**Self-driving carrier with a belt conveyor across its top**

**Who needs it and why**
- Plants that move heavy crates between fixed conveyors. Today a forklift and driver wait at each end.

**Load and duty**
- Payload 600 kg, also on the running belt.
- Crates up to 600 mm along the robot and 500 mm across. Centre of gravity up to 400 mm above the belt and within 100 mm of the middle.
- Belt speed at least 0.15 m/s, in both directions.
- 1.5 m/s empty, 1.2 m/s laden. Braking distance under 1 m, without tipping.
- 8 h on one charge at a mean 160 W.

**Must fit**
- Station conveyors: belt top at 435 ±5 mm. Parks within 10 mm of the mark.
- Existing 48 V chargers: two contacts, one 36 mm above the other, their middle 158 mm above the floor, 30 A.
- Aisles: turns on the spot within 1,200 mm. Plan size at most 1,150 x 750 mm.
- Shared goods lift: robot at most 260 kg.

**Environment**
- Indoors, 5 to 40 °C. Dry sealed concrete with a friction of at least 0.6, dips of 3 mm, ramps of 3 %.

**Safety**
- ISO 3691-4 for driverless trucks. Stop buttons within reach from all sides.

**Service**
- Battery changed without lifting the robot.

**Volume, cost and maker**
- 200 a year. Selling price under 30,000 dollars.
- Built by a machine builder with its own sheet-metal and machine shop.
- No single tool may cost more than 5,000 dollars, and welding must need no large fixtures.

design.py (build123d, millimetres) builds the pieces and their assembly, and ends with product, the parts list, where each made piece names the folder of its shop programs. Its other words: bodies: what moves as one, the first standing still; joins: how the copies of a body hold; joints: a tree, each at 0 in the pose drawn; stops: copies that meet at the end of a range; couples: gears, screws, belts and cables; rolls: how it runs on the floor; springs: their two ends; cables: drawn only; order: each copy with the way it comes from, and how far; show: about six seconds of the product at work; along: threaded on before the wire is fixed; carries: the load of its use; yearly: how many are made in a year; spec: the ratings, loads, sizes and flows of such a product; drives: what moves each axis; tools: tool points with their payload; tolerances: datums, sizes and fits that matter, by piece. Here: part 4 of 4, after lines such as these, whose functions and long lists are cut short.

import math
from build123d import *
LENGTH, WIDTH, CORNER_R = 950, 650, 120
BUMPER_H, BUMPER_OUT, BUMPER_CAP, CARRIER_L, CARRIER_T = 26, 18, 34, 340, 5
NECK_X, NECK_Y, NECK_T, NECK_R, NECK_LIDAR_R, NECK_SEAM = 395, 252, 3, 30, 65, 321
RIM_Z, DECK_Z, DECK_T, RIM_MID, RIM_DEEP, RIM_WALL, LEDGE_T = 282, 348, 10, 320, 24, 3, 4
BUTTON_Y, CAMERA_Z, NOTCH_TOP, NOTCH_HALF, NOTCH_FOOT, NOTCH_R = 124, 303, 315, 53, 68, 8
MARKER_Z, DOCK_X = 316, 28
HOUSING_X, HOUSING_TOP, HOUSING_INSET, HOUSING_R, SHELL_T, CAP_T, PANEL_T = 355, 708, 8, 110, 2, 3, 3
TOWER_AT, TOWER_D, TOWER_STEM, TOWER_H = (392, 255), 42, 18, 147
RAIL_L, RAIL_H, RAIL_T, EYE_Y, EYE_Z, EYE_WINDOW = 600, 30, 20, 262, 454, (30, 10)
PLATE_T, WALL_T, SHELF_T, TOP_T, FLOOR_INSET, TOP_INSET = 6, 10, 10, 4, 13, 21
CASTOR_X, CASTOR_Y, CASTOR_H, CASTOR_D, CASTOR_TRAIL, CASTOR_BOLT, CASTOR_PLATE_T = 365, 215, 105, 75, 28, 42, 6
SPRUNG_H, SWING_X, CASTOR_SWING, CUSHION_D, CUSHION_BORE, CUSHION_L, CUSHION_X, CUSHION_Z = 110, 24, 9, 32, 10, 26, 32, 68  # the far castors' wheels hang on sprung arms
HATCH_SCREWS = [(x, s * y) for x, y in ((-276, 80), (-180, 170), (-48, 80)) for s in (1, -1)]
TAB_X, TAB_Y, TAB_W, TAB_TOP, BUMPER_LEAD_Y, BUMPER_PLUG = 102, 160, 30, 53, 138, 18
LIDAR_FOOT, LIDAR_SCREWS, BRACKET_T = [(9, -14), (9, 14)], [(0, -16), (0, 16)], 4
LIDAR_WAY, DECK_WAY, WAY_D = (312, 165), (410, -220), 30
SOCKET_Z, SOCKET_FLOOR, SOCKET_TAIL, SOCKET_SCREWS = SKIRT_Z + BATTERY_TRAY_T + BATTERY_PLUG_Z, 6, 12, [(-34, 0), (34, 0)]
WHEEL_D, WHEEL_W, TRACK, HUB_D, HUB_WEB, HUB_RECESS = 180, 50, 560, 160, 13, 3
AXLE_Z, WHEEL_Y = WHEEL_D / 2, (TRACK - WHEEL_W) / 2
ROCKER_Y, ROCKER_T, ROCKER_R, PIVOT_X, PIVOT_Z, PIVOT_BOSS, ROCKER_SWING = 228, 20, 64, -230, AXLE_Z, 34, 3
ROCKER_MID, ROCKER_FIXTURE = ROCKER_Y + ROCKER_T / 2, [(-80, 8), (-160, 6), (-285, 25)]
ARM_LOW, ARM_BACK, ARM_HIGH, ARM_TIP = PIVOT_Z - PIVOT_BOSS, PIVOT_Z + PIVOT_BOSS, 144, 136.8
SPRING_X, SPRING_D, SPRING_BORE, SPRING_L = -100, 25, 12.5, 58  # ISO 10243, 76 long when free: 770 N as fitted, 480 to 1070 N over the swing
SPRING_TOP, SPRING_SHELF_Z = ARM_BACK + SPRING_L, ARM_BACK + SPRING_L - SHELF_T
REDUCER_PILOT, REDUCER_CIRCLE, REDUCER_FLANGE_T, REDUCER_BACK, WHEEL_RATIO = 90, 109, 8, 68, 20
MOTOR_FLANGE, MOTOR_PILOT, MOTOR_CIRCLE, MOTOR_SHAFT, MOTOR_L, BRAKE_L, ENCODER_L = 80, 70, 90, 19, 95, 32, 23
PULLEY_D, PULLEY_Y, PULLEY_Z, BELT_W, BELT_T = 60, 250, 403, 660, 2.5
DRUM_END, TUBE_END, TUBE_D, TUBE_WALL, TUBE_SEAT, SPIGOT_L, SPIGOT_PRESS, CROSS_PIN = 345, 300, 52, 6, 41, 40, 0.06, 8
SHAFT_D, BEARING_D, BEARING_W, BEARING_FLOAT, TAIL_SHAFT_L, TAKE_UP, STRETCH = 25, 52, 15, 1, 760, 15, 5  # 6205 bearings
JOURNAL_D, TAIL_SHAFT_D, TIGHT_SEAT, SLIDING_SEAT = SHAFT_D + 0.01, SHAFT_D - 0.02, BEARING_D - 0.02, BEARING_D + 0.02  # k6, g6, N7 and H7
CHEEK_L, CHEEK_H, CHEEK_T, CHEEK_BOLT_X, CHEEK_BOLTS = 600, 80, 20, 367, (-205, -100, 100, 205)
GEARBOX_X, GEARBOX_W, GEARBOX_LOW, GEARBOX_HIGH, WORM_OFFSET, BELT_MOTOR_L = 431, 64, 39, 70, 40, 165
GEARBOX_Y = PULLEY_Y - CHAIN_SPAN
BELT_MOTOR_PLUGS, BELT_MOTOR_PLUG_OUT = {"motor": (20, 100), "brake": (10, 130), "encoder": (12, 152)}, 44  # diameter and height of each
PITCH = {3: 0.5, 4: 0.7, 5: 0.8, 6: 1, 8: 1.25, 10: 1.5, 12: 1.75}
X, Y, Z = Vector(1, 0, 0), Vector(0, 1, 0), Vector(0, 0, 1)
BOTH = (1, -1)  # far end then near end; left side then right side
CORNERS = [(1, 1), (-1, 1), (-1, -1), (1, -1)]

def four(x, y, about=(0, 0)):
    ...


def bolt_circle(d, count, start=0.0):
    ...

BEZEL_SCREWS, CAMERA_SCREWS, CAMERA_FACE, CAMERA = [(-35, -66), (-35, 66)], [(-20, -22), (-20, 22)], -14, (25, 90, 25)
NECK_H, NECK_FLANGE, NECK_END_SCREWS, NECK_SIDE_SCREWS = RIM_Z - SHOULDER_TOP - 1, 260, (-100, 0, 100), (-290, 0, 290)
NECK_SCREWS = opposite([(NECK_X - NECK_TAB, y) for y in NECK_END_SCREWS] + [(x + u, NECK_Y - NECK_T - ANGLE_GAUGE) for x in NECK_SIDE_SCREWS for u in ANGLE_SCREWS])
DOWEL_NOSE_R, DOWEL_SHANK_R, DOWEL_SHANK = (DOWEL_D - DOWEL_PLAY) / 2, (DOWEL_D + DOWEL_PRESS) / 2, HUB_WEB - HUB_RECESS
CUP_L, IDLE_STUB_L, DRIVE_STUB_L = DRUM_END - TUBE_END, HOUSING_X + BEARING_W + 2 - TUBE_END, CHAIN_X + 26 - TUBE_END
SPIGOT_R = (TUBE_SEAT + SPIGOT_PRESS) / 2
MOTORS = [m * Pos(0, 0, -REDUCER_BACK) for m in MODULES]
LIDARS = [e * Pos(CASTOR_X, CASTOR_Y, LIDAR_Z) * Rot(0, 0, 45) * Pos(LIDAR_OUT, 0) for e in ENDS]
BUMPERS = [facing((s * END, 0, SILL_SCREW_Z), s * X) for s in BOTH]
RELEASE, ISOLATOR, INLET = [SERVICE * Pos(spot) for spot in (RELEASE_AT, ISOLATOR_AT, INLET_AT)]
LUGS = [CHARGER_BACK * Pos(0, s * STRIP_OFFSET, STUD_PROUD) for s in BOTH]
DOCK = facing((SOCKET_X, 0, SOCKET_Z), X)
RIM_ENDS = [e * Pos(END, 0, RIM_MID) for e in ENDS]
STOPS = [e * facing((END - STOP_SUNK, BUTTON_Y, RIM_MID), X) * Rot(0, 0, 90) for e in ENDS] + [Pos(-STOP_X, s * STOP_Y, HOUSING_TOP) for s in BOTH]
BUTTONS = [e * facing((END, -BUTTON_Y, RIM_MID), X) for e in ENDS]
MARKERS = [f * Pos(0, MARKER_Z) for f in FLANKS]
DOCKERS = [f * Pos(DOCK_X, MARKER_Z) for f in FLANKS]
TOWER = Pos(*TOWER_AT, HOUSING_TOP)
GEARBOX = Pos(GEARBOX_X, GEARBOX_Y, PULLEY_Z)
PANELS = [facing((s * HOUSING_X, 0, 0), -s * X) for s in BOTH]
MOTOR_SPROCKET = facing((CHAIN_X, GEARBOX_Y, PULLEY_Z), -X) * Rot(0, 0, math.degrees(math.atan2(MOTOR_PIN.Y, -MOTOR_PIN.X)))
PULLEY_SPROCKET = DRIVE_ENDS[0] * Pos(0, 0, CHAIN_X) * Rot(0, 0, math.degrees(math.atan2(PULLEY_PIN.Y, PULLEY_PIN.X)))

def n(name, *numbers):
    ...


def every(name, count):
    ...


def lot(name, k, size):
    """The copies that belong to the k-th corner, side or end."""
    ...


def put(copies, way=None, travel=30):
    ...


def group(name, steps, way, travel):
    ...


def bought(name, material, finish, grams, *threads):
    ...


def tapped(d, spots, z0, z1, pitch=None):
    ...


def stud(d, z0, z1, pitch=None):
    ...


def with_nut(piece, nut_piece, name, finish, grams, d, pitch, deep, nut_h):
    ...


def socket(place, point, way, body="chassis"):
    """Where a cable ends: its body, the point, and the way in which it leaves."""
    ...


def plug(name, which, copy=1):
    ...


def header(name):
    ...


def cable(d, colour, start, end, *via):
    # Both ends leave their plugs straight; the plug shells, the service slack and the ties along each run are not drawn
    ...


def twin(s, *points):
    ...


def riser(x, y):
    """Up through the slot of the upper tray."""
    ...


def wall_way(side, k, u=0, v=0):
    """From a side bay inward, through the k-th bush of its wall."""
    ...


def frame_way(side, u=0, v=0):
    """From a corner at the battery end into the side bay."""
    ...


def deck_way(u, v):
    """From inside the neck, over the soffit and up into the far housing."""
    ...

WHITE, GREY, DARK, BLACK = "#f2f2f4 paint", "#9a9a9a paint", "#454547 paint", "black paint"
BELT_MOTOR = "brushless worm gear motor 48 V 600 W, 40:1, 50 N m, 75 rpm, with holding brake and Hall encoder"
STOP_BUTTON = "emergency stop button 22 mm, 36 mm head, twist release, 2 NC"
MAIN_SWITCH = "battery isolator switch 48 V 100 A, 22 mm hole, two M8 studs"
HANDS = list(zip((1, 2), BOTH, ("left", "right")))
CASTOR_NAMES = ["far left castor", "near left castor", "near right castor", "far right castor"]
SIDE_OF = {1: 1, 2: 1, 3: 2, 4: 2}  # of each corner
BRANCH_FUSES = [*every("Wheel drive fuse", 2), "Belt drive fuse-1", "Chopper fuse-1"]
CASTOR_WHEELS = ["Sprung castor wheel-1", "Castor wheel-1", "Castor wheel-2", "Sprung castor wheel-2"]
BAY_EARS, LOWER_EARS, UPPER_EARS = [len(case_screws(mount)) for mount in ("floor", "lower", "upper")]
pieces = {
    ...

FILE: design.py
    "Gearbox shaft": bought(BELT_MOTOR, "steel", "steel", 430),
    "Belt motor": bought(BELT_MOTOR, "aluminium", BLACK, 2300),
    "Pulley sprocket": bought("sprocket 08B-1, 19 teeth, bore 25, keyway 8", "steel C45", "steel", 596, {"male": False, "d": 6, "pitch": 1, "from": [0, 30, 14], "to": [0, 12.5, 14]}),
    "Motor sprocket": bought("sprocket 08B-1, 15 teeth, bore 20, keyway 6", "steel C45", "steel", 330, {"male": False, "d": 6, "pitch": 1, "from": [0, 22.5, 14], "to": [0, 10, 14]}),
    "Chain": bought("roller chain 08B-1, simplex, 48 pitches", "steel", "steel", 430),
    "Conveyor belt": bought("conveyor belt 660 x 1185, rubber on polyester, fabric underside, with K6 V-guide, spiral lace and hinge pin", "rubber", "#47474a rubber", 2430),
    "Bumper": bought("rubber safety edge 26 x 18 x 368 with end caps and M8 plug, 8k2", "rubber EPDM", "black rubber", 130),
    "Battery": bought("LiFePO4 battery pack 48 V 35 Ah with BMS protection, thermistors, shunt and isolating contactor", "steel", "#2d4f86 paint", 23000),
    "Servo drive": bought("servo drive 48 V, 20 A, 60 A peak, 24 V logic input, CAN, two-channel safe torque off, brake output", "aluminium", BLACK, 600),
    "Converter": bought("DC-DC converter 48 V to 24 V, 240 W", "aluminium", "aluminium", 500),
    "Contactor": bought("DC contactor 48 V 100 A, coil 24 V with suppressor, mirror contact", "PA6", "grey plastic", 220),
    "Main fuse": bought("fuse 80 A 58 V in holder", "PA6", "red plastic", 70),
    "Distribution block": bought("distribution block 125 A with return bar and fuses of 60, 40, 15, 10 and 3 A", "PA6", "grey plastic", 340),
    "Drive bus": bought("two-pole distribution block 100 A, seven ways, four of them with sockets for blade fuses", "PA6", "grey plastic", 240),
    "Wheel drive fuse": bought("blade fuse ISO 8820-3, 30 A 80 V", "PA6", "green plastic", 1.5),
    **{name: bought("blade fuse ISO 8820-3, 25 A 80 V", "PA6", "white plastic", 1.5) for name in ("Belt drive fuse", "Chopper fuse")},
    "Dock monitor": bought("DC voltage monitoring relay, 20 to 80 V, fed by its measuring input, with an isolated contact", "PA6", "grey plastic", 70),
    "Precharge relay": bought("precharge module 48 V: force-guided relay, coil 24 V, with 22 ohm 25 W resistor", "PA6", "grey plastic", 80),
    "Brake relay": bought("two-channel safety relay for two brakes, 24 V 2 A, with suppressors, feedback contact and release input", "PC", "yellow plastic", 150),
    "Brake chopper": bought("brake chopper for a 48 V bus, on at 57 V, 30 A", "aluminium", BLACK, 180),
    "Braking resistor": bought("braking resistor 2 ohm 200 W, 2 kW for 5 s, aluminium housed, with thermal switch", "aluminium", "aluminium", 420),
    "Supply distributor": bought("24 V distributor, 10 A, eight outputs with electronic fuses", "PA6", "grey plastic", 160),
    "Deck connector": bought("feed-through plug connector, two poles of 30 A and two signal poles", "PA6", "grey plastic", 80),
    "Speaker": bought("enclosed speaker 8 ohm 5 W", "ABS", "black plastic", 150),
    "Computer": bought("fanless navigation computer 24 V 35 W with inertial unit", "aluminium", "dark grey paint", 1600),
    "Safety controller": bought("two-channel safety controller 24 V 6 W, with speed monitor for two encoders and Ethernet", "PC", "yellow plastic", 700),
    "Ethernet switch": bought("Ethernet switch 24 V 3 W", "aluminium", "dark grey paint", 260),
    "Radio": bought("Wi-Fi client radio 24 V 4 W with two antennas", "ABS", "grey plastic", 180),
    "Lidar": bought("safety lidar scanner 270 degrees, 24 V 4 W", "PC", "black plastic", 250, *tapped(4, LIDAR_SCREWS, 0, 9)),
    "Depth camera": bought("stereo depth camera 90 x 25 x 25, USB 5 V 3 W", "aluminium", "dark grey paint", 75,
                           *tapped(3, [(x - CAMERA_FACE, y) for x, y in CAMERA_SCREWS], CAMERA[2] / 2, CAMERA[2] / 2 - 6)),
    "Photo-eye": bought("through-beam photoelectric sensor 24 V", "ABS", "black plastic", 15),
    **with_nut("Emergency stop body", "Emergency stop nut", STOP_BUTTON, "black plastic", 14, 22, 1.5, 13, 6),
    "Emergency stop head": bought(STOP_BUTTON, "PA6", "#d03a18 plastic", 14),
    "Emergency stop contacts": bought(STOP_BUTTON, "PA6", "grey plastic", 28),
    **with_nut("Start button", "Start button nut", "flat stainless start and reset button M22, 24 V, 3 NO", "steel", 25, 22, 1, 20, 4),
    **with_nut("Brake release switch", "Brake release nut", "key switch M22, 24 V 3 A, 2 NO + 1 NC", "black plastic", 45, 22, 1, 20, 4),
    **with_nut("Charger socket", "Charger socket nut", "touch-proof charging socket M22 with cap, 60 V 15 A", "black plastic", 25, 22, 1, 20, 4),
    "Main switch": bought(MAIN_SWITCH, "PA6", "red plastic", 120, stud(22, -PLATE_T, 10, 1)),
    "Main switch nut": bought(MAIN_SWITCH, "steel", "steel", 4, *tapped(22, [(0, 0)], 0, 4, 1)),
    **with_nut("Marker camera", "Marker camera nut", "marker camera M16, USB 5 V 1 W", "black plastic", 18, 16, 1, 20, 4),
    **with_nut("Docking sensor", "Docking sensor nut", "infrared docking sensor M8, 24 V", "grey plastic", 6, 8, 1, 20, 3),
    "Signal tower": bought("LED signal tower 42 mm, three colours, 24 V 3 W", "PC", "white plastic", 160, stud(12, 0, -14)),
}
pieces["Tail shaft"]["threads"] = [{"male": False, "d": 10, "pitch": PITCH[10], "from": [s * CHEEK_BOLT_X, -SHAFT_D / 2, 0], "to": [s * CHEEK_BOLT_X, SHAFT_D / 2, 0]} for s in BOTH]


def band(size, d, z):
    return {"at": [0, 0, z], "d": d, "size": size}


SPIGOT_BAND, JOURNAL_BAND = band("js6", 2 * SPIGOT_R, -SPIGOT_L / 4), band("js6", JOURNAL_D, HOUSING_X + BEARING_W / 2 - TUBE_END)
SEAT_BANDS = [band("JS7", TUBE_SEAT, s * (TUBE_END - SPIGOT_L / 4)) for s in BOTH]
tolerances = {
    "Drive tube": {"features": SEAT_BANDS},
    "Tail tube": {"features": SEAT_BANDS},
    "Drive stub": {"features": [SPIGOT_BAND, JOURNAL_BAND]},
    "Idle stub": {"features": [SPIGOT_BAND, JOURNAL_BAND]},
    "Bearing cup": {"features": [SPIGOT_BAND, band("JS7", TIGHT_SEAT, CUP_L - BEARING_W / 2)]},
    "Wheel dowel": {"features": [band("js6", 2 * DOWEL_SHANK_R, DOWEL_SHANK / 2)]},
}

bodies = {"chassis": ["Floor plate-1"]}
joints, couples, stops, springs, drives = [], [], [], [], []
joins = [["Charge bracket-1", "Bay wall-2", "weld"], ["Charge bracket-1", "Bay wall-3", "weld"],  # MIG stitch welds
         ["Release panel-1", "Bay wall-1", "weld"], ["Isolator panel-1", "Bay wall-4", "weld"],
         *[[frame, plate, "weld"] for frame in ("Cross frame-1", "Near cross frame-1") for plate in ("Floor plate-1", "Top plate-1")],
         *[[c, "Drive tube-1", "press"] for c in ("Drive stub-1", "Idle stub-1", "Stub pin-1")],  # no weld draws the pulleys' fits out of line
         ["Far housing top-1", "Housing shell-1", "weld"], ["Near housing top-1", "Housing shell-2", "weld"],  # TIG, ground flush
         ["Pulley key-1", "Drive stub-1", "press"], ["Motor key-1", "Gearbox shaft-1", "press"], ["Bearing outer ring-1", "Drive side plate-1", "press"],
         *[[c, "Upper tray-1", "press"] for c in every("Board standoff", 4)], *[[c, "Soffit-1", "press"] for c in every("Neck nut", len(NECK_SCREWS))],
         *[[c, "Lower tray-1", "press"] for c in every("Lower tray nut", LOWER_EARS)], *[[c, "Upper tray-1", "press"] for c in every("Upper tray nut", UPPER_EARS)],
         *[[c, "Floor plate-1", "weld"] for c in every("Cover tab", 8) + every("Side wall", 2) + every("Splash wall", 2) + every("Bay wall", 4) + ["Battery tray-1", "Socket bracket-1"]],
         *[[c, "Drive bus-1", "press"] for c in BRANCH_FUSES]]  # the sockets' spring contacts grip their blades

for k, s, hand in HANDS:
    rocker, wheel, rotor = hand + " rocker", hand + " wheel", hand + " rotor"
    bodies[rocker] = [*[f"{p}-{k}" for p in ("Rocker", "Pivot sleeve", "Castor pad", "Castor plate", "Spring seat screw, thread lock", "Reducer case", "Reducer plug", "Wheel motor stator", "Wheel brake", "Wheel encoder")],
                      *lot("Pivot bush", k, 2), *lot("Reducer screw", k, 8), *lot("Motor screw", k, 4), *lot("Castor screw, thread lock", k, 4)]
    bodies[wheel] = [f"Reducer output-{k}", f"Wheel hub-{k}", f"Wheel tyre-{k}", f"Wheel dowel-{k}", *lot("Wheel screw, thread lock", k, 7)]
    bodies[rotor] = [f"Wheel motor rotor-{k}", f"Reducer input-{k}", f"Clamp screw, thread lock-{k}"]
    joints += [{"name": rocker, "type": "hinge", "on": "chassis", "moves": rocker, "at": [PIVOT_X, s * ROCKER_MID, PIVOT_Z], "axis": [0, 1, 0],
                "range": [-ROCKER_SWING, ROCKER_SWING]},  # the floor sets it: the wheel follows 15 mm above and below the line of the castors
               {"name": wheel, "type": "hinge", "on": rocker, "moves": wheel, "at": [0, s * TRACK / 2, AXLE_Z], "axis": [0, 1, 0]},
               {"name": rotor, "type": "hinge", "on": rocker, "moves": rotor, "at": [0, s * (ROCKER_Y - REDUCER_BACK), AXLE_Z], "axis": [0, 1, 0]}]
    couples += [{"follows": rotor, "drive": wheel, "ratio": WHEEL_RATIO, "between": [f"Reducer input-{k}", f"Reducer output-{k}"], "unit": True}]
    stops += [{"joint": rocker, "at": way * ROCKER_SWING, "between": [f"Rocker-{k}", buffer]} for way, buffer in zip(BOTH, lot("Buffer", k, 2))]
    springs += [{"copy": f"Rocker spring-{k}", "from": ["chassis", [SPRING_X, s * ROCKER_MID, SPRING_TOP]], "to": [rocker, [SPRING_X, s * ROCKER_MID, ARM_BACK]]}]
    drives += [{"joint": wheel, "by": [f"Wheel motor stator-{k}", f"Wheel motor rotor-{k}"], "rated": 45, "peak": 120, "speed": 960, "brake": True}]
    journal = ("Drive stub-1", "Idle stub-1")[k - 1]
    joins += [[f"Wheel tyre-{k}", f"Wheel hub-{k}", "overmould"], [f"Circlip-{k}", f"Pivot pin-{k}", "snap"],
              [f"Reducer input-{k}", f"Wheel motor rotor-{k}", "clamp"],
              *[[c, f"Pivot sleeve-{k}", "press"] for c in lot("Pivot bush", k, 2)], [f"Wheel dowel-{k}", f"Wheel hub-{k}", "press"],
              [f"Pivot sleeve-{k}", f"Rocker-{k}", "weld"], [f"Castor pad-{k}", f"Rocker-{k}", "weld"],  # both bores are finished after welding
              *[[c, f"Side cover-{k}", "press"] for c in lot("Sill nut", k, 2)], [f"Bumper-{k}", f"Bumper carrier-{k}", "snap"], [f"Charge stud-{k}", f"Charge strip-{k}", "solder"],
              *[[c, f"Side wall-{k}", "weld"] for c in (f"Stop shelf-{k}", f"Spring shelf-{k}", f"Tray ledge-{k}", f"Splash wall-{k}", "Top plate-1")], [f"Splash wall-{k}", "Top plate-1", "weld"],
              [f"Lagging-{k}", "Drive tube-1", "glue"], [f"Lagging-{k + 2}", "Tail tube-1", "glue"], [f"Bearing cup-{k}", "Tail tube-1", "press"],
              [f"Bearing inner ring-{k}", journal, "press"], [f"Bearing outer ring-{k + 2}", f"Bearing cup-{k}", "press"],
              [f"Bearing inner ring-{k + 2}", "Tail shaft-1", "glue"],  # a sliding fit, set in removable retaining compound
              *[[c, f"{p}-{k}", "weld"] for c in lot("Frame upright", k, 2) for p in ("Frame foot", "Frame bar")],
              *[[c, f"Housing shell-{k}", "weld"] for c in lot("Hood strip", k, 2)],  # TIG, on the strip's back only, so that the inner panel lies flat
              [f"Stop recess-{k}", f"Rim end-{k}", "weld"], [f"Chassis cable bush-{k}", "Top plate-1", "snap"], [f"Deck cable bush-{k}", "Deck plate-1", "snap"], [f"Frame cable bush-{k}", "Cross frame-1", "snap"],
              *[[c, f"Side wall-{k}", "snap"] for c in lot("Wall cable bush", k, 3)]]

for k, (name, (x, y)) in enumerate(zip(CASTOR_NAMES, four(CASTOR_X, CASTOR_Y)), 1):
    side, arm = SIDE_OF[k], name + " arm"
    carrier, frame, shelf, post = ("chassis", "Cross frame-1", f"Castor shelf-{side}", f"Deck post-{side}") if x > 0 else (
        HANDS[side - 1][2] + " rocker", "Near cross frame-1", f"Post shelf-{side}", f"Short post-{side}")
    bodies |= {name: n("Sprung castor fork" if x > 0 else "Castor fork", side), name + " wheel": [CASTOR_WHEELS[k - 1]]}
    joints += [{"name": name, "type": "hinge", "on": carrier, "moves": name, "at": [x, y, CASTOR_H - 20], "axis": [0, 0, 1]}]
    if x > 0:  # the far castors' springs take up the floor's twist: laden they sink 3 mm, and a dip of 3 mm shifts 380 N from one to the other
        bodies[name] += n("Sprung castor spring", side)
        bodies[arm] = n("Sprung castor arm", side)
        joints += [{"name": arm, "type": "hinge", "on": name, "moves": arm, "at": [x + SWING_X, y, CASTOR_D / 2], "axis": [0, 1, 0], "range": [0, CASTOR_SWING]}]
        stops += [{"joint": arm, "at": end, "between": [f"Sprung castor arm-{side}", f"Sprung castor fork-{side}"]} for end in (0, CASTOR_SWING)]
        springs += [{"copy": f"Sprung castor spring-{side}", "from": [name, [x + CUSHION_X + CUSHION_L, y, CUSHION_Z]], "to": [arm, [x + CUSHION_X, y, CUSHION_Z]]}]
    joints += [{"name": name + " wheel", "type": "hinge", "on": arm if x > 0 else name, "moves": name + " wheel", "at": [x - CASTOR_TRAIL, y, CASTOR_D / 2], "axis": [0, 1, 0]}]
    joins += [[a, b, "weld"] for a, b in ((f"Side wall-{side}", frame), (f"Bay wall-{k}", frame), (shelf, frame), (shelf, f"Bay wall-{k}"),
                                         (post, shelf), (post, "Top plate-1"), (f"Bay wall-{k}", "Top plate-1"), (f"Post cap-{k}", post))]

bodies |= {
    "drive pulley": ["Drive tube-1", "Drive stub-1", "Stub pin-1", "Idle stub-1", "Pulley sprocket-1", "Pulley key-1", "Sprocket screw-1",
                     *every("Lagging", 2), *every("Bearing inner ring", 2)],
    "tail shaft": ["Tail shaft-1", *every("Tail spacer", 2), *n("Bearing inner ring", 3, 4)],
    "tail pulley": ["Tail tube-1", *n("Lagging", 3, 4), *every("Bearing cup", 2), *n("Bearing outer ring", 3, 4)],
    "gearmotor shaft": ["Gearbox shaft-1", "Motor sprocket-1", "Motor key-1", "Sprocket screw-2"],
    "far take-up screw": ["Take-up screw-1", "Take-up nut, thread lock-1"], "near take-up screw": ["Take-up screw-2", "Take-up nut, thread lock-2"],
}
joints += [
    {"name": "belt", "type": "hinge", "on": "chassis", "moves": "drive pulley", "at": [0, PULLEY_Y, PULLEY_Z], "axis": [1, 0, 0]},
    {"name": "gearmotor", "type": "hinge", "on": "chassis", "moves": "gearmotor shaft", "at": [GEARBOX_X, GEARBOX_Y, PULLEY_Z], "axis": [1, 0, 0]},
    {"name": "take-up", "type": "slide", "on": "chassis", "moves": "tail shaft", "at": [0, -PULLEY_Y, PULLEY_Z], "axis": [0, 1, 0], "range": [0, TAKE_UP]},
    {"name": "tail pulley", "type": "hinge", "on": "tail shaft", "moves": "tail pulley", "at": [0, -PULLEY_Y, PULLEY_Z], "axis": [1, 0, 0]},
    *[{"name": name, "type": "hinge", "on": "chassis", "moves": name, "at": [s * CHEEK_BOLT_X, -CHEEK_L / 2, PULLEY_Z], "axis": [0, -1, 0], "range": [0, 360 * TAKE_UP / PITCH[10]]}
      for s, name in zip(BOTH, ("far take-up screw", "near take-up screw"))],
]
couples += [
    {"follows": "gearmotor", "drive": "belt", "between": ["Motor sprocket-1", "Pulley sprocket-1"], "belt": "Chain-1"},
    {"follows": "tail pulley", "drive": "belt", "between": ["Lagging-3", "Lagging-1"], "belt": "Conveyor belt-1"},
    {"follows": "take-up", "drive": "far take-up screw", "ratio": PITCH[10] / 360, "between": ["Tail shaft-1", "Take-up screw-1"]},
    {"follows": "near take-up screw", "drive": "take-up", "ratio": 360 / PITCH[10], "between": ["Take-up screw-2", "Tail shaft-1"]},
]
# At 600 kg the belt asks 52 N m: a friction of 0.25 on the liner, and 0.3 m/s2
drives += [{"joint": "belt", "by": ["Belt gearbox-1", "Gearbox shaft-1"], "rated": 60, "peak": 90, "speed": 355, "brake": True}]

# Assembly: the chassis is welded and coated, then filled from below, from the sides and from above. Screws that clamp metal get medium thread lock.
# Service: an end cover comes off with its bumper by four screws and one plug, and the battery slides out behind the far one. The main fuses lie behind the right side cover,
# the safety contactors behind the left, the controls' plugs behind the neck sides and the belt drive under the far hood.
# With the robot on stands, six screws free the hatch: wheel drives, converter, relays and branch fuses face it with their screws and plugs, and the wheel motors' plugs lie at its edge.
# A bogie draws off its pin once its motor is unplugged and the side cover, that corner's cover and post, its castor, its wheel and its spring cap's screws are off.
# The top is bolted on with its neck sides off, and its leads are plugged through these two openings, 69 high. With the leads pulled, the hoods off and four bolts out, it lifts off whole.
order = [put("Floor plate-1"), put(["Battery tray-1", "Socket bracket-1"], Z), put(["Cross frame-1", "Near cross frame-1"], Z, 60), put(every("Side wall", 2), Z, 200),
         put(every("Cover tab", 8), Z), put(every("Bay wall", 4) + every("Splash wall", 2), Z, 200), *[put(f"Tray ledge-{k}", -s * Y) for k, s, _ in HANDS],
         *[put([f"Castor shelf-{k}", f"Post shelf-{k}", f"Stop shelf-{k}", f"Spring shelf-{k}"], s * Y, 200) for k, s, _ in HANDS],
         put("Charge bracket-1", -X), put(["Release panel-1", "Isolator panel-1"], X),
         put(every("Deck post", 2) + every("Short post", 2), Z, 120), put("Top plate-1", Z, 160), put(every("Post cap", 4), Z), put(every("Buffer", 4), -Z, 10)]
for k, s, hand in HANDS:
    out = s * Y
    order += [
        put(f"Pivot pin-{k}", out, 130), put(lot("Pivot screw, thread lock", k, 6), out, 80), put(lot("Wall cable bush", k, 3), out), put(f"Frame cable bush-{k}", X, 20),
        *group(hand + " drive module", [
            put(f"Rocker-{k}"), put(f"Pivot sleeve-{k}", out), put(f"Castor pad-{k}", -Z), put(f"Pivot bush-{2 * k - 1}", out), put(f"Pivot bush-{2 * k}", -out),
            put(f"Spring seat screw, thread lock-{k}", Z),
            put([f"Reducer {p}-{k}" for p in ("case", "output", "input")], -out, 40), put(lot("Reducer screw", k, 8), -out),
            put([f"Wheel {p}-{k}" for p in ("motor stator", "motor rotor", "brake", "encoder")], -out, 50), put(lot("Motor screw", k, 4), -out),
            put(f"Clamp screw, thread lock-{k}", X, 60), put(f"Reducer plug-{k}", X)], out, 330),
        put(f"Pivot washer-{k}", out), put(f"Circlip-{k}", out),
        *group(hand + " wheel", [put(f"Wheel hub-{k}"), {"put": [f"Wheel tyre-{k}"], "in_place": "poured"}, put(f"Wheel dowel-{k}", out, 60)], out, 80),
        put(lot("Wheel screw, thread lock", k, 7), out, 60),
        put(f"Rocker spring-{k}", Z, 100), put(f"Spring cap-{k}", out, 120), put(lot("Spring cap screw, thread lock", k, 2), -Z, 28),
        put([f"Castor {p}-{k}" for p in ("plate", "fork", "wheel")], -Z, 120), put([f"Sprung castor {p}-{k}" for p in ("plate", "fork", "arm", "spring", "wheel")], -Z, 120)]
order += [
    put(every("Castor screw, thread lock", 16), -Z), put([*n("Contactor", 3, 4), "Dock monitor-1", "Brake chopper-1", "Braking resistor-1", "Speaker-1"], -X, 200),
    {"put": every("Bay unit screw", BAY_EARS), "path": [[0, 0, 75], [-250, 0, 0]]},
    *group("power tray", [put("Lower tray-1"), put(every("Lower tray nut", LOWER_EARS), Z)], Z, 200), put(lot("Tray screw, thread lock", 1, 4), Z),
    put([*every("Servo drive", 2), "Converter-1", "Drive bus-1", "Brake relay-1", "Precharge relay-1"], -Z, 140), put(every("Lower unit screw", LOWER_EARS) + BRANCH_FUSES, -Z, 140),
    put(every("Contactor", 2), Y, 120), {"put": ["Main fuse-1", "Distribution block-1"], "path": [[0, -20, 0], [0, 0, 15], [0, -120, 0]]},
    *[put(lot("Wall unit screw", k, 4), s * Y) for k, s, _ in HANDS],
    {"put": ["Main switch-1"], "path": [[-30, 0, 0], [0, -200, 0]]}, put(["Main switch nut-1", "Brake release switch-1", "Charger socket-1"], X, 40),
    *[{"put": [ring_nut], "path": [[-35, 0, 0], [0, s * 200, 0]]} for s, ring_nut in zip(BOTH, ("Brake release nut-1", "Charger socket nut-1"))],
    *[put(lot("Cover standoff", k, 2), s * X) for k, s, _ in HANDS],
    *group("charging plate", [put("Charge insulator-1"), *[step for k in (1, 2) for step in group(f"contact {k}", [put(f"Charge strip-{k}"), put(f"Charge stud-{k}", X)], -X, 30)],
                              put(every("Strip screw", 4), -X), put(every("Strip nut", 4), X), put(every("Ring terminal", 2), X), put(every("Sense terminal", 2), X),
                              put(every("Terminal washer", 2), X), put(every("Terminal screw", 2), X)], -X, 40), put(every("Insulator screw", 2), -X),
    put("Battery socket-1", X), put(every("Socket screw", 2), X), put("Battery-1", X, 420), put(every("Battery screw, thread lock", 2), Z),
]
for k, s, _ in HANDS:
    order += [{"group": f"scanner {k}", "steps": [put(("Lidar bracket-1", "Lidar plate-1")[k - 1]), put(f"Lidar-{k}", Z), put(lot("Lidar screw", k, 2), -Z)]},
              {"put": [f"@scanner {k}"], "path": [[0, 0, 5], [s * 100, s * 100, 0]]}, put(lot("Bracket screw, thread lock", k, 2), Z, 150)]
for k, (sx, sy) in enumerate(CORNERS, 1):
    order += [put(f"Corner post-{k}", sy * Y, 60), put(f"Corner cover-{k}", Vector(sx, sy), 60)]
order += [put(every("Corner screw", 16), -Z, 20)]
for k, s, hand in HANDS:
    order += [
        *group(hand + " side cover", [put(f"Side cover-{k}"), put(lot("Sill nut", k, 2), -s * Y)], s * Y, 30), put(lot("Cover screw, thread lock", k, 2), s * Y),
        put(f"Sill-{k}", s * Y), put(lot("Sill screw", k, 6), s * Y),
        put(("Battery end cover-1", "Charging end cover-1")[k - 1], s * X), put(lot("End cover screw", k, 2), s * X),
        *group(f"bumper {k}", [put(f"Bumper carrier-{k}"), put(f"Bumper-{k}", s * X)], s * X, 30), put(lot("Carrier screw", k, 2), s * X, 40)]
order += [
    *group("control tray", [put("Upper tray-1"), put(every("Board standoff", 4) + every("Upper tray nut", UPPER_EARS), -Z),
                            put(["IO board-1", "Computer-1", "Safety controller-1", "Supply distributor-1", "Ethernet switch-1", "Radio-1", "Deck connector-1"], Z),
                            put(every("Board screw", 4) + every("Upper unit screw", UPPER_EARS), Z)], Z, 160), put(lot("Tray screw, thread lock", 2, 4), Z),
    put(every("Chassis cable bush", 2), Z), put("Shoulder cover-1", Z, 180), put(every("Shoulder spacer", 6), Z), put(every("Shoulder cover screw", 6), Z),
    put("Hatch cover-1", -Z), put(every("Hatch screw, thread lock", len(HATCH_SCREWS)), -Z)]


def stop_button(k, out):
    return [put([f"Emergency stop body-{k}", f"Emergency stop head-{k}"], out), put(f"Emergency stop nut-{k}", -out), put(f"Emergency stop contacts-{k}", -out)]


def bearing(k, way):
    return put([f"Bearing inner ring-{k}", f"Bearing outer ring-{k}"], way, 70)


deck = [put("Deck plate-1"), put(every("Deck cable bush", 2) + every("Nip guard", 2), Z), put(every("Guard screw", 4), Z)]
for k, s, _ in HANDS:
    deck += [*group(f"rim end {k}", [put(f"Rim end-{k}"), put(f"Stop recess-{k}", -s * X)], -Z, 30), put(f"Rim side-{k}", -Z, 90), *stop_button(k, s * X), put(f"Start button-{k}", s * X, 50), put(f"Start button nut-{k}", -s * X, 40),
             put([f"Marker camera-{k}", f"Docking sensor-{k}"], s * Y, 50), put([f"Marker camera nut-{k}", f"Docking sensor nut-{k}"], -s * Y, 40),
             *group(f"camera {k}", [put(f"Camera bezel-{k}"), put(f"Depth camera-{k}", -s * X, 40), put(lot("Camera screw", k, 2), Z)], -s * X, 60),
             put(lot("Bezel screw", k, 2), -Z)]
deck += [put(every("Rim standoff", 12), -Z), *group("soffit", [put("Soffit-1"), put(every("Neck nut", len(NECK_SCREWS)), Z)], -Z, 30), put(every("Soffit screw", 12), -Z),
         put(every("Neck end", 2) + every("Neck bracket", 6), -Z), put(every("Neck screw", len(NECK_SCREWS)), -Z)]
conveyor = [
    put("Drive side plate-1"), put(every("Cross member", 3), -X), put(lot("Member screw", 1, 6), X), put(every("Slider bed", 2), Z, 50), put(every("Bed screw", 8), Z),
    put(every("Bed liner", 2), Z, 50), put(n("Liner screw", 1, 4), Y), put(n("Liner screw", 2, 3), -Y),
    *group("drive pulley", [put("Drive tube-1"), put("Drive stub-1", X, 50), put("Stub pin-1", PULLEY_SPROCKET.y_axis.direction, 60),
                            put("Lagging-1", -X, 610), put("Lagging-2", -X, 310), put("Idle stub-1", -X, 50), bearing(1, X), bearing(2, -X)], -X, 70),
    *group("tail pulley", [put("Tail tube-1"), put("Lagging-3", X, 310), put("Lagging-4", -X, 310), put("Bearing cup-1", X, 50), put("Bearing cup-2", -X, 50),
                           bearing(3, X), put("Tail shaft-1", -X, 760), bearing(4, -X), put("Tail spacer-1", X, 40), put("Tail spacer-2", -X, 40)], -X, 40),
    put("Idle side plate-1", -X), put(lot("Member screw", 2, 6), -X), {"put": ["Conveyor belt-1"], "in_place": "wound"},  # led round and pinned; its lace is not drawn
    *[put(f"Take-up nut, thread lock-{k}", s * X) for k, s, _ in HANDS], put(every("Take-up screw", 2), -Y, 80),
    put("Pulley key-1", PULLEY_SPROCKET.x_axis.direction), put("Pulley sprocket-1", X, 40), put("Sprocket screw-1", PULLEY_SPROCKET.y_axis.direction)]
deck += group("conveyor", conveyor, Z, 40)
for k, s, _ in HANDS:
    deck += [*group(f"housing frame {k}", [put(f"Frame foot-{k}"), put(lot("Frame upright", k, 2), Z), put(f"Frame bar-{k}", Z)], Z, 40), put(lot("Conveyor bolt", k, 4), Z, 110),
             put(f"Inner panel-{k}", Z, 350), put(lot("Panel screw", k, 2), -s * X),
             *group(f"guide rail {k}", [put(f"Guide rail-{k}"), put(lot("Photo-eye", k, 2), s * X)], -s * X, 30), put(lot("Rail washer", k, 2), s * X), put(lot("Rail screw", k, 2), s * X, 40)]
deck += [
    *group("belt drive", [put(["Belt gearbox-1", "Gearbox shaft-1", "Belt motor-1"]), put("Gearbox plate-1", -Z), put(every("Gearbox screw", 4), -Z),
                          put("Motor key-1", MOTOR_SPROCKET.x_axis.direction), put("Motor sprocket-1", -X, 40), put("Sprocket screw-2", MOTOR_SPROCKET.y_axis.direction)], X, 120),
    {"put": ["Chain-1"], "in_place": "wound"},  # closed by its connecting link
    put(every("Tension washer", 4), Z), put(every("Tension screw", 4), Z), put("Servo drive-3", Z), put(every("Deck unit screw, thread lock", 2), Z)]
order += [
    *group("top", deck, Z, 160), *[{"put": n("Deck bolt", *pair), "path": [[0, 0, 115], [s * 140, 0, 0]]} for s, pair in zip(BOTH, ((1, 4), (2, 3)))],
    *group("far hood", [put("Housing shell-1"), put(lot("Hood strip", 1, 2), -X), put("Far housing top-1", Z), put("Signal tower-1", Z), put("Signal tower washer-1", -Z), put("Signal tower nut-1", -Z)], Z, 360),
    *group("near hood", [put("Housing shell-2"), put(lot("Hood strip", 2, 2), X), put("Near housing top-1", Z), *stop_button(3, Z), *stop_button(4, Z)], Z, 360),
    put(lot("Hood screw", 1, 4), -X), put(lot("Hood screw", 2, 4), X)]
for k, s, _ in HANDS:
    order += [put(f"Neck side-{k}", s * Y, 90) | {"turn": {"at": [0, s * NECK_Y, RIM_Z - NECK_H], "axis": [-s, 0, 0], "angle": 30}},  # it goes in leaning, under the soffit's screws
              put(lot("Neck side screw", k, 3), s * Y, 90)]

# Rails and cables
# 48 V, 80 A: battery > socket > main fuse > main switch > distribution block. Black cables are returns; every other has its own return core. Each cable has a plug of its own.
# Charging, 30 A: upper strip > contactor 3 > the block's 40 A fuse; lower strip > contactor 4 > return. No pole is tied to the frame, so both strips are dead, and one welded contact makes no circuit.
# The safety controller closes the two by separate outputs, and only if the IO board asks, the dock monitor finds the charger's voltage on the strips, both wheels stand still and no stop is pressed.
# If a mirror contact or the monitor shows that one hasn't opened, the drives get no torque. The monitor's leads have 1 A fuses in their lugs' sleeves, which are not drawn
# A hand charger's socket feeds the 15 A fuse directly; its voltage wakes a flat battery and runs the converter.
# The near start button wakes the battery, which closes its isolating contactor; held down, it switches the robot off.
# 48 V switched, 60 A: block > contactors 1 and 2 in series > drive bus > servo drives 1 and 2 (wheels, 20 A each, 50 A peak) and, by the deck connector, 3 (belt, 16 A).
# The drive bus fuses each branch for its lead: 30 A on 4 mm2 to each wheel drive, 25 A on 2.5 mm2 to the 30 A deck connector and the belt drive, 25 A on 2.5 mm2 to the chopper.
# Before the contactors close, the precharge relay fills the drives through 22 ohm from the 3 A fuse. Each coil cable brings a mirror contact back to the safety controller.
# Braking feeds the battery. When that is full or cut off, the chopper switches the 2 ohm resistor onto the drive bus at 57 V: 1620 W, against 1510 W at rated torque.
# The resistor's thermal switch goes to the safety controller, which stops the robot, opens contactors 1 and 2 and keeps the precharge relay off: a shorted chopper loses its supply.
# 24 V, 10 A: converter > distributor > computer, safety controller (it feeds the lidars), switch (it feeds the radio), IO board, brake relay and the logic of each drive.
# Each drive feeds its motor by a thick orange cable (2.5 mm2 a phase) and reads its encoder by a green one. Drive 3 works the belt's brake by a third; on drives 1 and 2 that plug stays free.
# Into the safety controller, on two channels: four stop buttons, both bumpers, both lidars, both encoders' safe channels; also both reset buttons and the release key.
# It limits the speed (1.5 m/s, laden 1.2) and picks the lidars' fields by speed and direction; the computer asks for the docking field by Ethernet, and gets it under 0.3 m/s.
# A lidar stop: the drives ramp down at 1.5 m/s2, laden at 0.9, watched by the safety controller; at rest, or at once if the ramp is missed, it takes the torque off all three drives
# and drops the brake relay, the only feed of the wheel brakes. A button or bumper stop also opens contactors 1 and 2, and stays until a reset button is pressed.
# The release key feeds the wheel brakes past the relay's contacts, for pushing; while it is turned, torque and contactors stay off.
# CAN, terminated at its ends: drive 3, computer, IO board, drives 2 and 1, battery. Computer: cameras and speaker. Switch: computer, safety controller, lidars and radio.
# IO board, start buttons and docking sensors in; signal tower and the request to charge out.
PACK_PLUS, PACK_MINUS, PACK_CAN, PACK_WAKE = [socket(DOCK, (y, 0, -SOCKET_TAIL), -Z) for y in (-15, -2, 10, 17)]
STRIP_PLUS, STRIP_MINUS = [socket(lug, (22, 0, 3.3), X) for lug in LUGS]
SENSE_PLUS, SENSE_MINUS = [socket(lug, (-18, 0, 3.1), -X) for lug in LUGS]
BELT_POWER, BELT_BRAKE, BELT_FEEDBACK = [socket(GEARBOX, (0, WORM_OFFSET - BELT_MOTOR_PLUG_OUT, GEARBOX_HIGH + z), -Y) for _, z in BELT_MOTOR_PLUGS.values()]
SWITCH_IN, SWITCH_OUT = [socket(ISOLATOR, (-4, s * 10, -43), -X) for s in BOTH]
BLOCK, BUS, DRIVE, SAFETY, SUPPLY, SWITCH = "Distribution block", "Drive bus", "Servo drive", "Safety controller", "Supply distributor", "Ethernet switch"
cables = [
    # 48 V
    cable(10, "red", PACK_PLUS, plug("Main fuse", "in"), (-1, -102, 160), (119, -134, 171), *wall_way(-1, 1, 5)[::-1], (116, -289, 180), (111, -309, 158), (119, -304, 129)),
    cable(10, "red", SWITCH_IN, plug("Main fuse", "out"), (382, -231, 174), *frame_way(-1, 0, 7), (181, -297, 171)),
    cable(10, "red", SWITCH_OUT, plug(BLOCK, "plus"), (347, -252, 162), *frame_way(-1, -6, -3), (129, -306, 146)),
    cable(10, "black", PACK_MINUS, plug(BLOCK, "return"), (-12, -114, 164), (86, -124, 198), (197, -100, 194), *wall_way(-1, 3, 0, 7)[::-1], (204, -289, 168), (210, -310, 135)),
    cable(7, "grey", socket(INLET, (0, 0, -24), -Z), plug(BLOCK, "charger"), (416, -162, 138), (357, -237, 150), *frame_way(-1, 6, -4), (195, -279, 134)),
    cable(9, "red", plug(BLOCK, "drive plus"), plug("Contactor", "in", 1), (209, -300, 134), *wall_way(-1, 3, 6, -3), (226, -108, 191), (224, 96, 194), *wall_way(1, 3, 3)[::-1], (210, 300, 167), (210, 314, 140)),
    cable(9, "red", plug("Contactor", "out", 1), plug("Contactor", "in", 2), (190, 310, 75), (175, 310, 75)),
    cable(9, "red", plug("Contactor", "out", 2), plug(BUS, "plus"), (147, 314, 141), (140, 298, 173), *wall_way(1, 1), (118, 142, 175), (83, 126, 181), (-40, 154, 154), (-71, 116, 89)),
    cable(9, "black", plug(BLOCK, "drive return"), plug(BUS, "return"), (206, -288, 144), *wall_way(-1, 3, -6, -3), (196, -132, 166), (102, -125, 152), (-27, -136, 147), (-71, -122, 45)),
    cable(3, "red", plug(BLOCK, "precharge"), plug("Precharge relay", "in"), (108, -292, 101), *wall_way(-1, 1, -6, 5), (60, -53, 197), (1, 25, 191), (-42, 74, 166), (-79, 82, 80)),
    cable(3, "red", plug("Precharge relay", "out"), plug(BUS, "precharge"), (-138, 50, 78), (-143, 4, 57)),
    cable(10, "grey", plug(BUS, "drive 1"), plug(DRIVE, "48 V", 1), (-199, -41, 63), (-209, -1, 35)),
    cable(10, "grey", plug(BUS, "drive 2"), plug(DRIVE, "48 V", 2), (-224, -73, 51), (-232, -93, 47)),
    cable(9, "grey", plug(BUS, "deck"), plug("Deck connector", "48 V in"), (-167, -74, 64), (-145, -114, 45), (-115, -126, 57), (-81, -96, 105), (-48, -23, 204), (-38, -34, 244), (-34, -62, 276), (-33, -103, 294)),
    cable(9, "grey", plug("Deck connector", "48 V out"), plug(DRIVE, "48 V", 3), (14, -186, 291), (131, -168, 300), *deck_way(0, 0), (387, -200, 496), (427, -158, 490)),
    cable(9, "grey", plug(BUS, "chopper"), plug("Brake chopper", "48 V"), (-247, -22, 51), (-266, 60, 79), (-303, 36, 128)),
    cable(9, "grey", plug("Brake chopper", "resistor"), plug("Braking resistor", "resistor"), (-321, -29, 155), (-307, -87, 150)),
    cable(6, "red", STRIP_PLUS, plug("Contactor", "in", 3), (-444, 38, 176), (-422, 74, 172)),
    cable(6, "black", STRIP_MINUS, plug("Contactor", "in", 4), (-445, 38, 142), (-410, 101, 143)),
    cable(6, "red", plug(BLOCK, "charge plus"), plug("Contactor", "out", 3), (183, -279, 158), *wall_way(-1, 2, -5, 3), (139, -125, 175), (-69, -109, 188), (-222, -19, 169), (-283, 48, 143)),
    cable(6, "black", plug(BLOCK, "charge return"), plug("Contactor", "out", 4), (189, -280, 151), *wall_way(-1, 2, 5, 3), (160, -140, 181), (-186, -86, 166), (-245, -46, 164), (-283, -2, 145)),
    cable(3, "red", SENSE_PLUS, plug("Dock monitor", "plus"), (-450, -29, 173), (-447, -39, 162)),
    cable(3, "black", SENSE_MINUS, plug("Dock monitor", "return"), (-448, -29, 135), (-437, -38, 118)),
    cable(5, "grey", plug(BLOCK, "converter"), plug("Converter", "48 V"), (121, -282, 126), *wall_way(-1, 1, -6, -4), (109, -126, 190), (54, -91, 191), (-8, -13, 168), (-69, 0, 71), (-109, 0, 49)),
    # 24 V
    cable(5, "red", plug("Converter", "24 V"), plug(SUPPLY, "in"), (-200, 3, 63), (-130, 7, 43), (-78, 4, 74), (-51, -1, 132), *riser(-41, -6)),
    cable(4, "red", plug("Brake relay", "24 V"), plug(SUPPLY, "brake relay"), (-259, 50, 57), (-277, 31, 56), (-275, -17, 144), (-187, -9, 155), (-131, -2, 164), *riser(-106, -1), (-67, 27, 292)),
    cable(4, "red", plug(SUPPLY, "drive 3"), plug(DRIVE, "24 V", 3), (30, 122, 283), (209, -54, 286), *deck_way(-7, 5), (405, -185, 430)),
    cable(4, "red", plug(SUPPLY, "IO board"), header("supply"), (-14, 102, 270), (-71, 28, 306)),
    cable(4, "red", plug(SUPPLY, "switch"), plug(SWITCH, "24 V"), (-4, 112, 269), (94, -25, 291)),
    cable(4, "red", plug(SUPPLY, "computer"), plug("Computer", "24 V"), (-2, 131, 272)),
    cable(4, "red", plug(SUPPLY, "safety"), plug(SAFETY, "24 V"), (-20, 152, 281)),
    # Stop circuit
    cable(4, "yellow", plug("Brake relay", "control"), plug(SAFETY, "brake relay"), (-239, 59, 67), (-275, 62, 68), (-271, 32, 140), (-196, 10, 171), *riser(-185, 6), (-209, 43, 312)),
    cable(3, "yellow", plug("Precharge relay", "control"), plug(SAFETY, "precharge"), (-110, 53, 81), (-92, 46, 86), (-81, 40, 105), *riser(-79, 28), (-114, 58, 299)),
    cable(3, "yellow", plug("Braking resistor", "thermal switch"), plug(SAFETY, "resistor"), (-400, -88, 88), (-325, 25, 247), (-299, 53, 276), (-251, 102, 301)),
    cable(3, "yellow", plug("Dock monitor", "contact"), plug(SAFETY, "dock"), (-412, -23, 88), (-361, 27, 188), (-345, 42, 214), (-275, 101, 299)),
    cable(4, "yellow", plug("Contactor", "coil", 3), plug(SAFETY, "contactor 3"), (-323, 83, 117), (-284, 101, 235), (-241, 104, 291)),
    cable(4, "yellow", plug("Contactor", "coil", 4), plug(SAFETY, "contactor 4"), (-320, 37, 115), (-285, 69, 227), (-233, 108, 300)),
    cable(4, "yellow", plug(SAFETY, "torque off 3"), plug(DRIVE, "torque off", 3), (-127, 173, 252), (-69, 150, 313), (156, -115, 342), *deck_way(-8, -2), (384, -220, 410)),
    cable(4, "yellow", socket(RELEASE, (0, -5, -34), -Z), plug("Brake relay", "release"), (417, 151, 166), (343, 141, 146), (324, 250, 159), *frame_way(1, 0, -4), *wall_way(1, 3, -6, -6),
          (170, 133, 160), (-209, 118, 160), (-282, 105, 130), (-284, 93, 95), (-245, 73, 63)),
    cable(3, "yellow", socket(RELEASE, (0, 5, -34), -Z), plug(SAFETY, "release"), (421, 152, 177), (340, 147, 169), (330, 231, 166), *frame_way(1, 0, 4), *wall_way(1, 3, -6, 6),
          (101, 128, 172), (30, 97, 178), *riser(-41, 33), (-68, 59, 297)),
    # Data and signals
    cable(3, "grey", PACK_WAKE, plug("Deck connector", "wake in"), (37, 16, 166), *riser(-13, -1), (-42, -101, 304)),
    cable(3, "grey", plug("Deck connector", "wake out"), socket(BUTTONS[1], (0, -6, -34), -Z), (-75, -165, 263), (-243, -23, 301), (-370, 86, 311)),
    cable(4, "grey", plug("Computer", "CAN in"), plug(DRIVE, "CAN out", 3), (161, 186, 282), (128, 127, 322), (137, -50, 320), *deck_way(-4, -8), (393, -288, 462)),
    cable(4, "grey", plug("Computer", "CAN out"), header("CAN in"), (119, 98, 292), (0, 61, 335)),
    cable(4, "grey", plug(DRIVE, "CAN in", 2), header("CAN out"), (-196, -124, 65), (-241, -114, 48), (-275, -80, 135), (-197, -38, 154), *riser(-170, -16), (-178, -52, 256)),
    cable(4, "grey", plug(DRIVE, "CAN out", 2), plug(DRIVE, "CAN in", 1), (-177, -110, 67), (-194, 91, 57)),
    cable(4, "grey", plug(DRIVE, "CAN out", 1), PACK_CAN, (-162, 122, 69), (-121, 124, 59), (-82, 99, 87), (-52, 70, 117)),
    cable(5, "blue", plug("Computer", "Ethernet"), plug(SWITCH, "computer"), (217, 93, 293), (212, 47, 339)),
    cable(5, "blue", plug(SAFETY, "Ethernet"), plug(SWITCH, "safety"), (-34, 112, 303), (143, -20, 292)),
    cable(5, "blue", plug("Radio", "Ethernet"), plug(SWITCH, "radio"), (66, -85, 265), (90, -90, 285)),
    cable(9, "orange", plug(DRIVE, "motor", 3), BELT_POWER, (420, -51, 427), (422, -35, 481)),
    cable(4, "orange", plug(DRIVE, "brake", 3), BELT_BRAKE, (422, -68, 422), (413, -48, 524)),
    cable(5, "green", plug(DRIVE, "encoder", 3), BELT_FEEDBACK, (420, -85, 425), (424, -44, 524)),
    cable(3, "grey", plug("Speaker", "signal"), plug("Computer", "speaker"), (-401, 42, 98), (-331, -4, 194), (-242, -35, 265), (35, 34, 313)),
    cable(3, "grey", header("charge"), plug(SAFETY, "charge"), (-130, -45, 290), (-170, 50, 315)),
    cable(4, "grey", header("tower"), socket(TOWER, (0, 0, -14), -Z), (-99, -69, 265), (244, -99, 326), *deck_way(2, -9), (416, -266, 436), (398, 0, 603), (395, 125, 635)),
]
for k, s, hand in HANDS:
    rocker, motor, encoder = hand + " rocker", MOTORS[k - 1], -MOTOR_L - BRAKE_L - 10
    across = [(-110, -150, 305), (200, -140, 318)] if s > 0 else [(-225, -100, 305)]  # from the IO board to that end's way through the deck
    along = [(-60, 150, 325), (220, 150, 325)] if s > 0 else [(-245, 80, 325)]  # from the safety controller to that end
    lidar = [twin(s, *[(LIDAR_WAY[0] + u, LIDAR_WAY[1] + v, z) for z in (275, 225, 200, 188)]) for u, v in bolt_circle(11, 3, 30)]  # down to the lidar's corner
    cables += [
        cable(9, "orange", plug(DRIVE, "motor", k), socket(motor, (-52, 0, -75), -X, rocker), (-146, s * 94, 35), (-144, s * 56, 37), (-118, s * 41, 60)),
        cable(5, "green", plug(DRIVE, "encoder", k), socket(motor, (-46, s * 9, encoder), -X, rocker), (-149, s * 113, 67), (-115, s * 73, 41)),
        cable(5, "yellow", socket(motor, (-46, -s * 9, encoder), -X, rocker), plug(SAFETY, f"speed {k}"), (-62, s * 21, 108), (-84, s * 11, 152), *riser(8 * k - 130, 8), (14 * k - 161, 46, 305)),
        cable(4, "orange", plug("Brake relay", f"brake {k}"), socket(motor, (-48, 0, -MOTOR_L - BRAKE_L / 2), -X, rocker), (-167, 38 + s * 15, 65), (-105, s * 37, 73)),
        cable(4, "yellow", plug(DRIVE, "torque off", k), plug(SAFETY, f"torque off {k}"), (-216, s * 122, 69), (-247, s * 123, 63), (-291, s * 101, 117), (-242, s * 58, 157),
              *riser(-178, 23 + s * 5), (16 * k - 218, 52, 300)),
        cable(4, "red", plug(DRIVE, "24 V", k), plug(SUPPLY, f"drive {k}"), (-217, s * 127, 69), (-179, s * 144, 55), (-101, s * 135, 77), (-61, s * 71, 123),
              *riser(8 * k - 49, 22), (-19, 46 + 14 * k, 282)),
        cable(4, "yellow", plug("Contactor", "coil", k), plug(SAFETY, f"contactor {k}"), (175 + s * 8, 299, 109), *wall_way(1, 2, s * 4), (143, 145 - s * 4, 166), (-7, 93 - s * 4, 174),
              *riser(10 * k - 81, 2), (13 * k - 95, 14, 328)),
        cable(4, "yellow", plug(SAFETY, f"stop {k}"), socket(STOPS[k - 1], (5, 0, -47), -Z), *([(-84, 171, 242), (-57, 183, 247), (70, 169, 270)] if s > 0 else [(-170, 172, 247), (-237, 172, 289), (-332, -20, 297)]),
              *twin(s, (368, 114, 321), (388, 122, 324))),
        cable(4, "yellow", plug(SAFETY, f"stop {k + 2}"), socket(STOPS[k + 1], (5, 0, -47), -Z), (-226 - s * 12, 172, 246), (-263, 181, 281), *twin(-1, *deck_way(-6, s * 4)),
              (-392, 220, 404), (-395, s * 234, 580)),
        cable(3, "yellow", plug(SAFETY, f"reset {k}"), socket(BUTTONS[k - 1], (6, 3, -34), -Z), (-148 + s * 48, 171, 245), (-159 + s * 95, 159, 313), *twin(s, (320, -119, 339), (398, -119, 328))),
        cable(5, "yellow", plug(SAFETY, f"lidar {k}"), socket(LIDARS[k - 1], (-40, 14, 18), -X), *along, *twin(s, (256, 183, 310)), *lidar[1], *twin(s, (314, 176, 174))),
        cable(5, "blue", plug(SWITCH, f"lidar {k}"), socket(LIDARS[k - 1], (-40, -14, 18), -X),
              *([(232, -92, 271), (258, -38, 313)] if s > 0 else [(99, -169, 261), (-229, -172, 306)]), *lidar[0], *twin(s, (321, 173, 176), (331, 187, 171))),
        cable(4, "yellow", plug(SAFETY, f"bumper {k}"), socket(BUMPERS[k - 1], (BUMPER_LEAD_Y, 0, CARRIER_T - BUMPER_PLUG), -Z), *along, *twin(s, (268, 65, 240)), *lidar[2],
              *twin(s, (319, 156, 174), *([(340, 145, 155), (446, 138, 141)] if s > 0 else [(337, 147, 171), (443, 137, 196)]), *[(452, 137, z - s * 25) for z in (141, 128, 110)], (440, 138, 60))),
        cable(4, "black", plug("Computer", f"camera {k}"), socket(RIM_ENDS[k - 1], (CAMERA_FACE - CAMERA[0], 0, CAMERA_Z - RIM_MID), -X),
              *([(275, 188, 252), (326, 169, 244), (342, 81, 285)] if s > 0 else [(75, 181, 244), (56, 215, 258), (-229, 108, 317), (-304, 68, 315)]), (s * 397, 13, CAMERA_Z)),
        cable(4, "black", plug("Computer", f"marker {k}"), socket(MARKERS[k - 1], (0, 0, -34), -Z),
              *([(110, 182, 244), (95, 201, 256)] if s > 0 else [(85, 183, 269), (36, 122, 304)]), (11, s * 192, MARKER_Z)),
        cable(3, "grey", header(f"docking {k}"), socket(DOCKERS[k - 1], (0, 0, -28), -Z), (-106, -107 + s * 30, 293), (-s * DOCK_X, s * 204, MARKER_Z)),
        cable(3, "grey", header(f"button {k}"), socket(BUTTONS[k - 1], (-6, 3, -34), -Z), *[(x, y + 8, z + 12) for x, y, z in across], *twin(s, (300, -110, 334), (405, -128, 326))),
        cable(3, "grey", header(f"eye {2 * k - 1}"), socket(PANELS[k - 1], (EYE_Y, EYE_Z, 0), -Z), *across, *twin(s, *deck_way(8, -2), (415, -237, 413))),
        cable(3, "grey", header(f"eye {2 * k}"), socket(PANELS[k - 1], (-EYE_Y, EYE_Z, 0), -Z), *across, *twin(s, *deck_way(6, 6), (395, -200, 470), (390, -120, 490), (390, 200, 490), (382, 255, 465))),
    ]

product = {
    "name": "Autonomous mobile robot, 600 kg, with belt conveyor",
    "yearly": 200,
    "pieces": pieces, "bodies": bodies, "joins": joins, "joints": joints, "stops": stops, "springs": springs, "couples": couples, "drives": drives,
    "cables": cables, "order": order, "tolerances": tolerances,
    "rolls": {"along": [1, 0, 0], "wheels": [[hand + " wheel", f"Wheel tyre-{k}"] for k, _, hand in HANDS] + [[name + " wheel", wheel] for name, wheel in zip(CASTOR_NAMES, CASTOR_WHEELS)]},
    "tools": [{"on": "Conveyor belt-1", "at": [0, 0, PULLEY_Z + PULLEY_D / 2 + BELT_T], "payload_kg": 600}],
    "carries": [{"on": every("Slider bed", 2), "newtons": 5900}],
    "show": [{"move": {"roll": 500}, "seconds": 1.6}, {"move": {"belt": -700}, "seconds": 2, "steady": True},
             {"move": {"roll": 1000}, "seconds": 1.6}, {"move": {"belt": 0}, "seconds": 2, "steady": True}],
    "spec": {"size": [LENGTH + 2 * BUMPER_OUT, WIDTH, HOUSING_TOP + TOWER_H], "volts": 48, "watts": 160, "run_hours": 8,  # size: without sills; watts: the mean over a shift
             "grams": 245000},
}
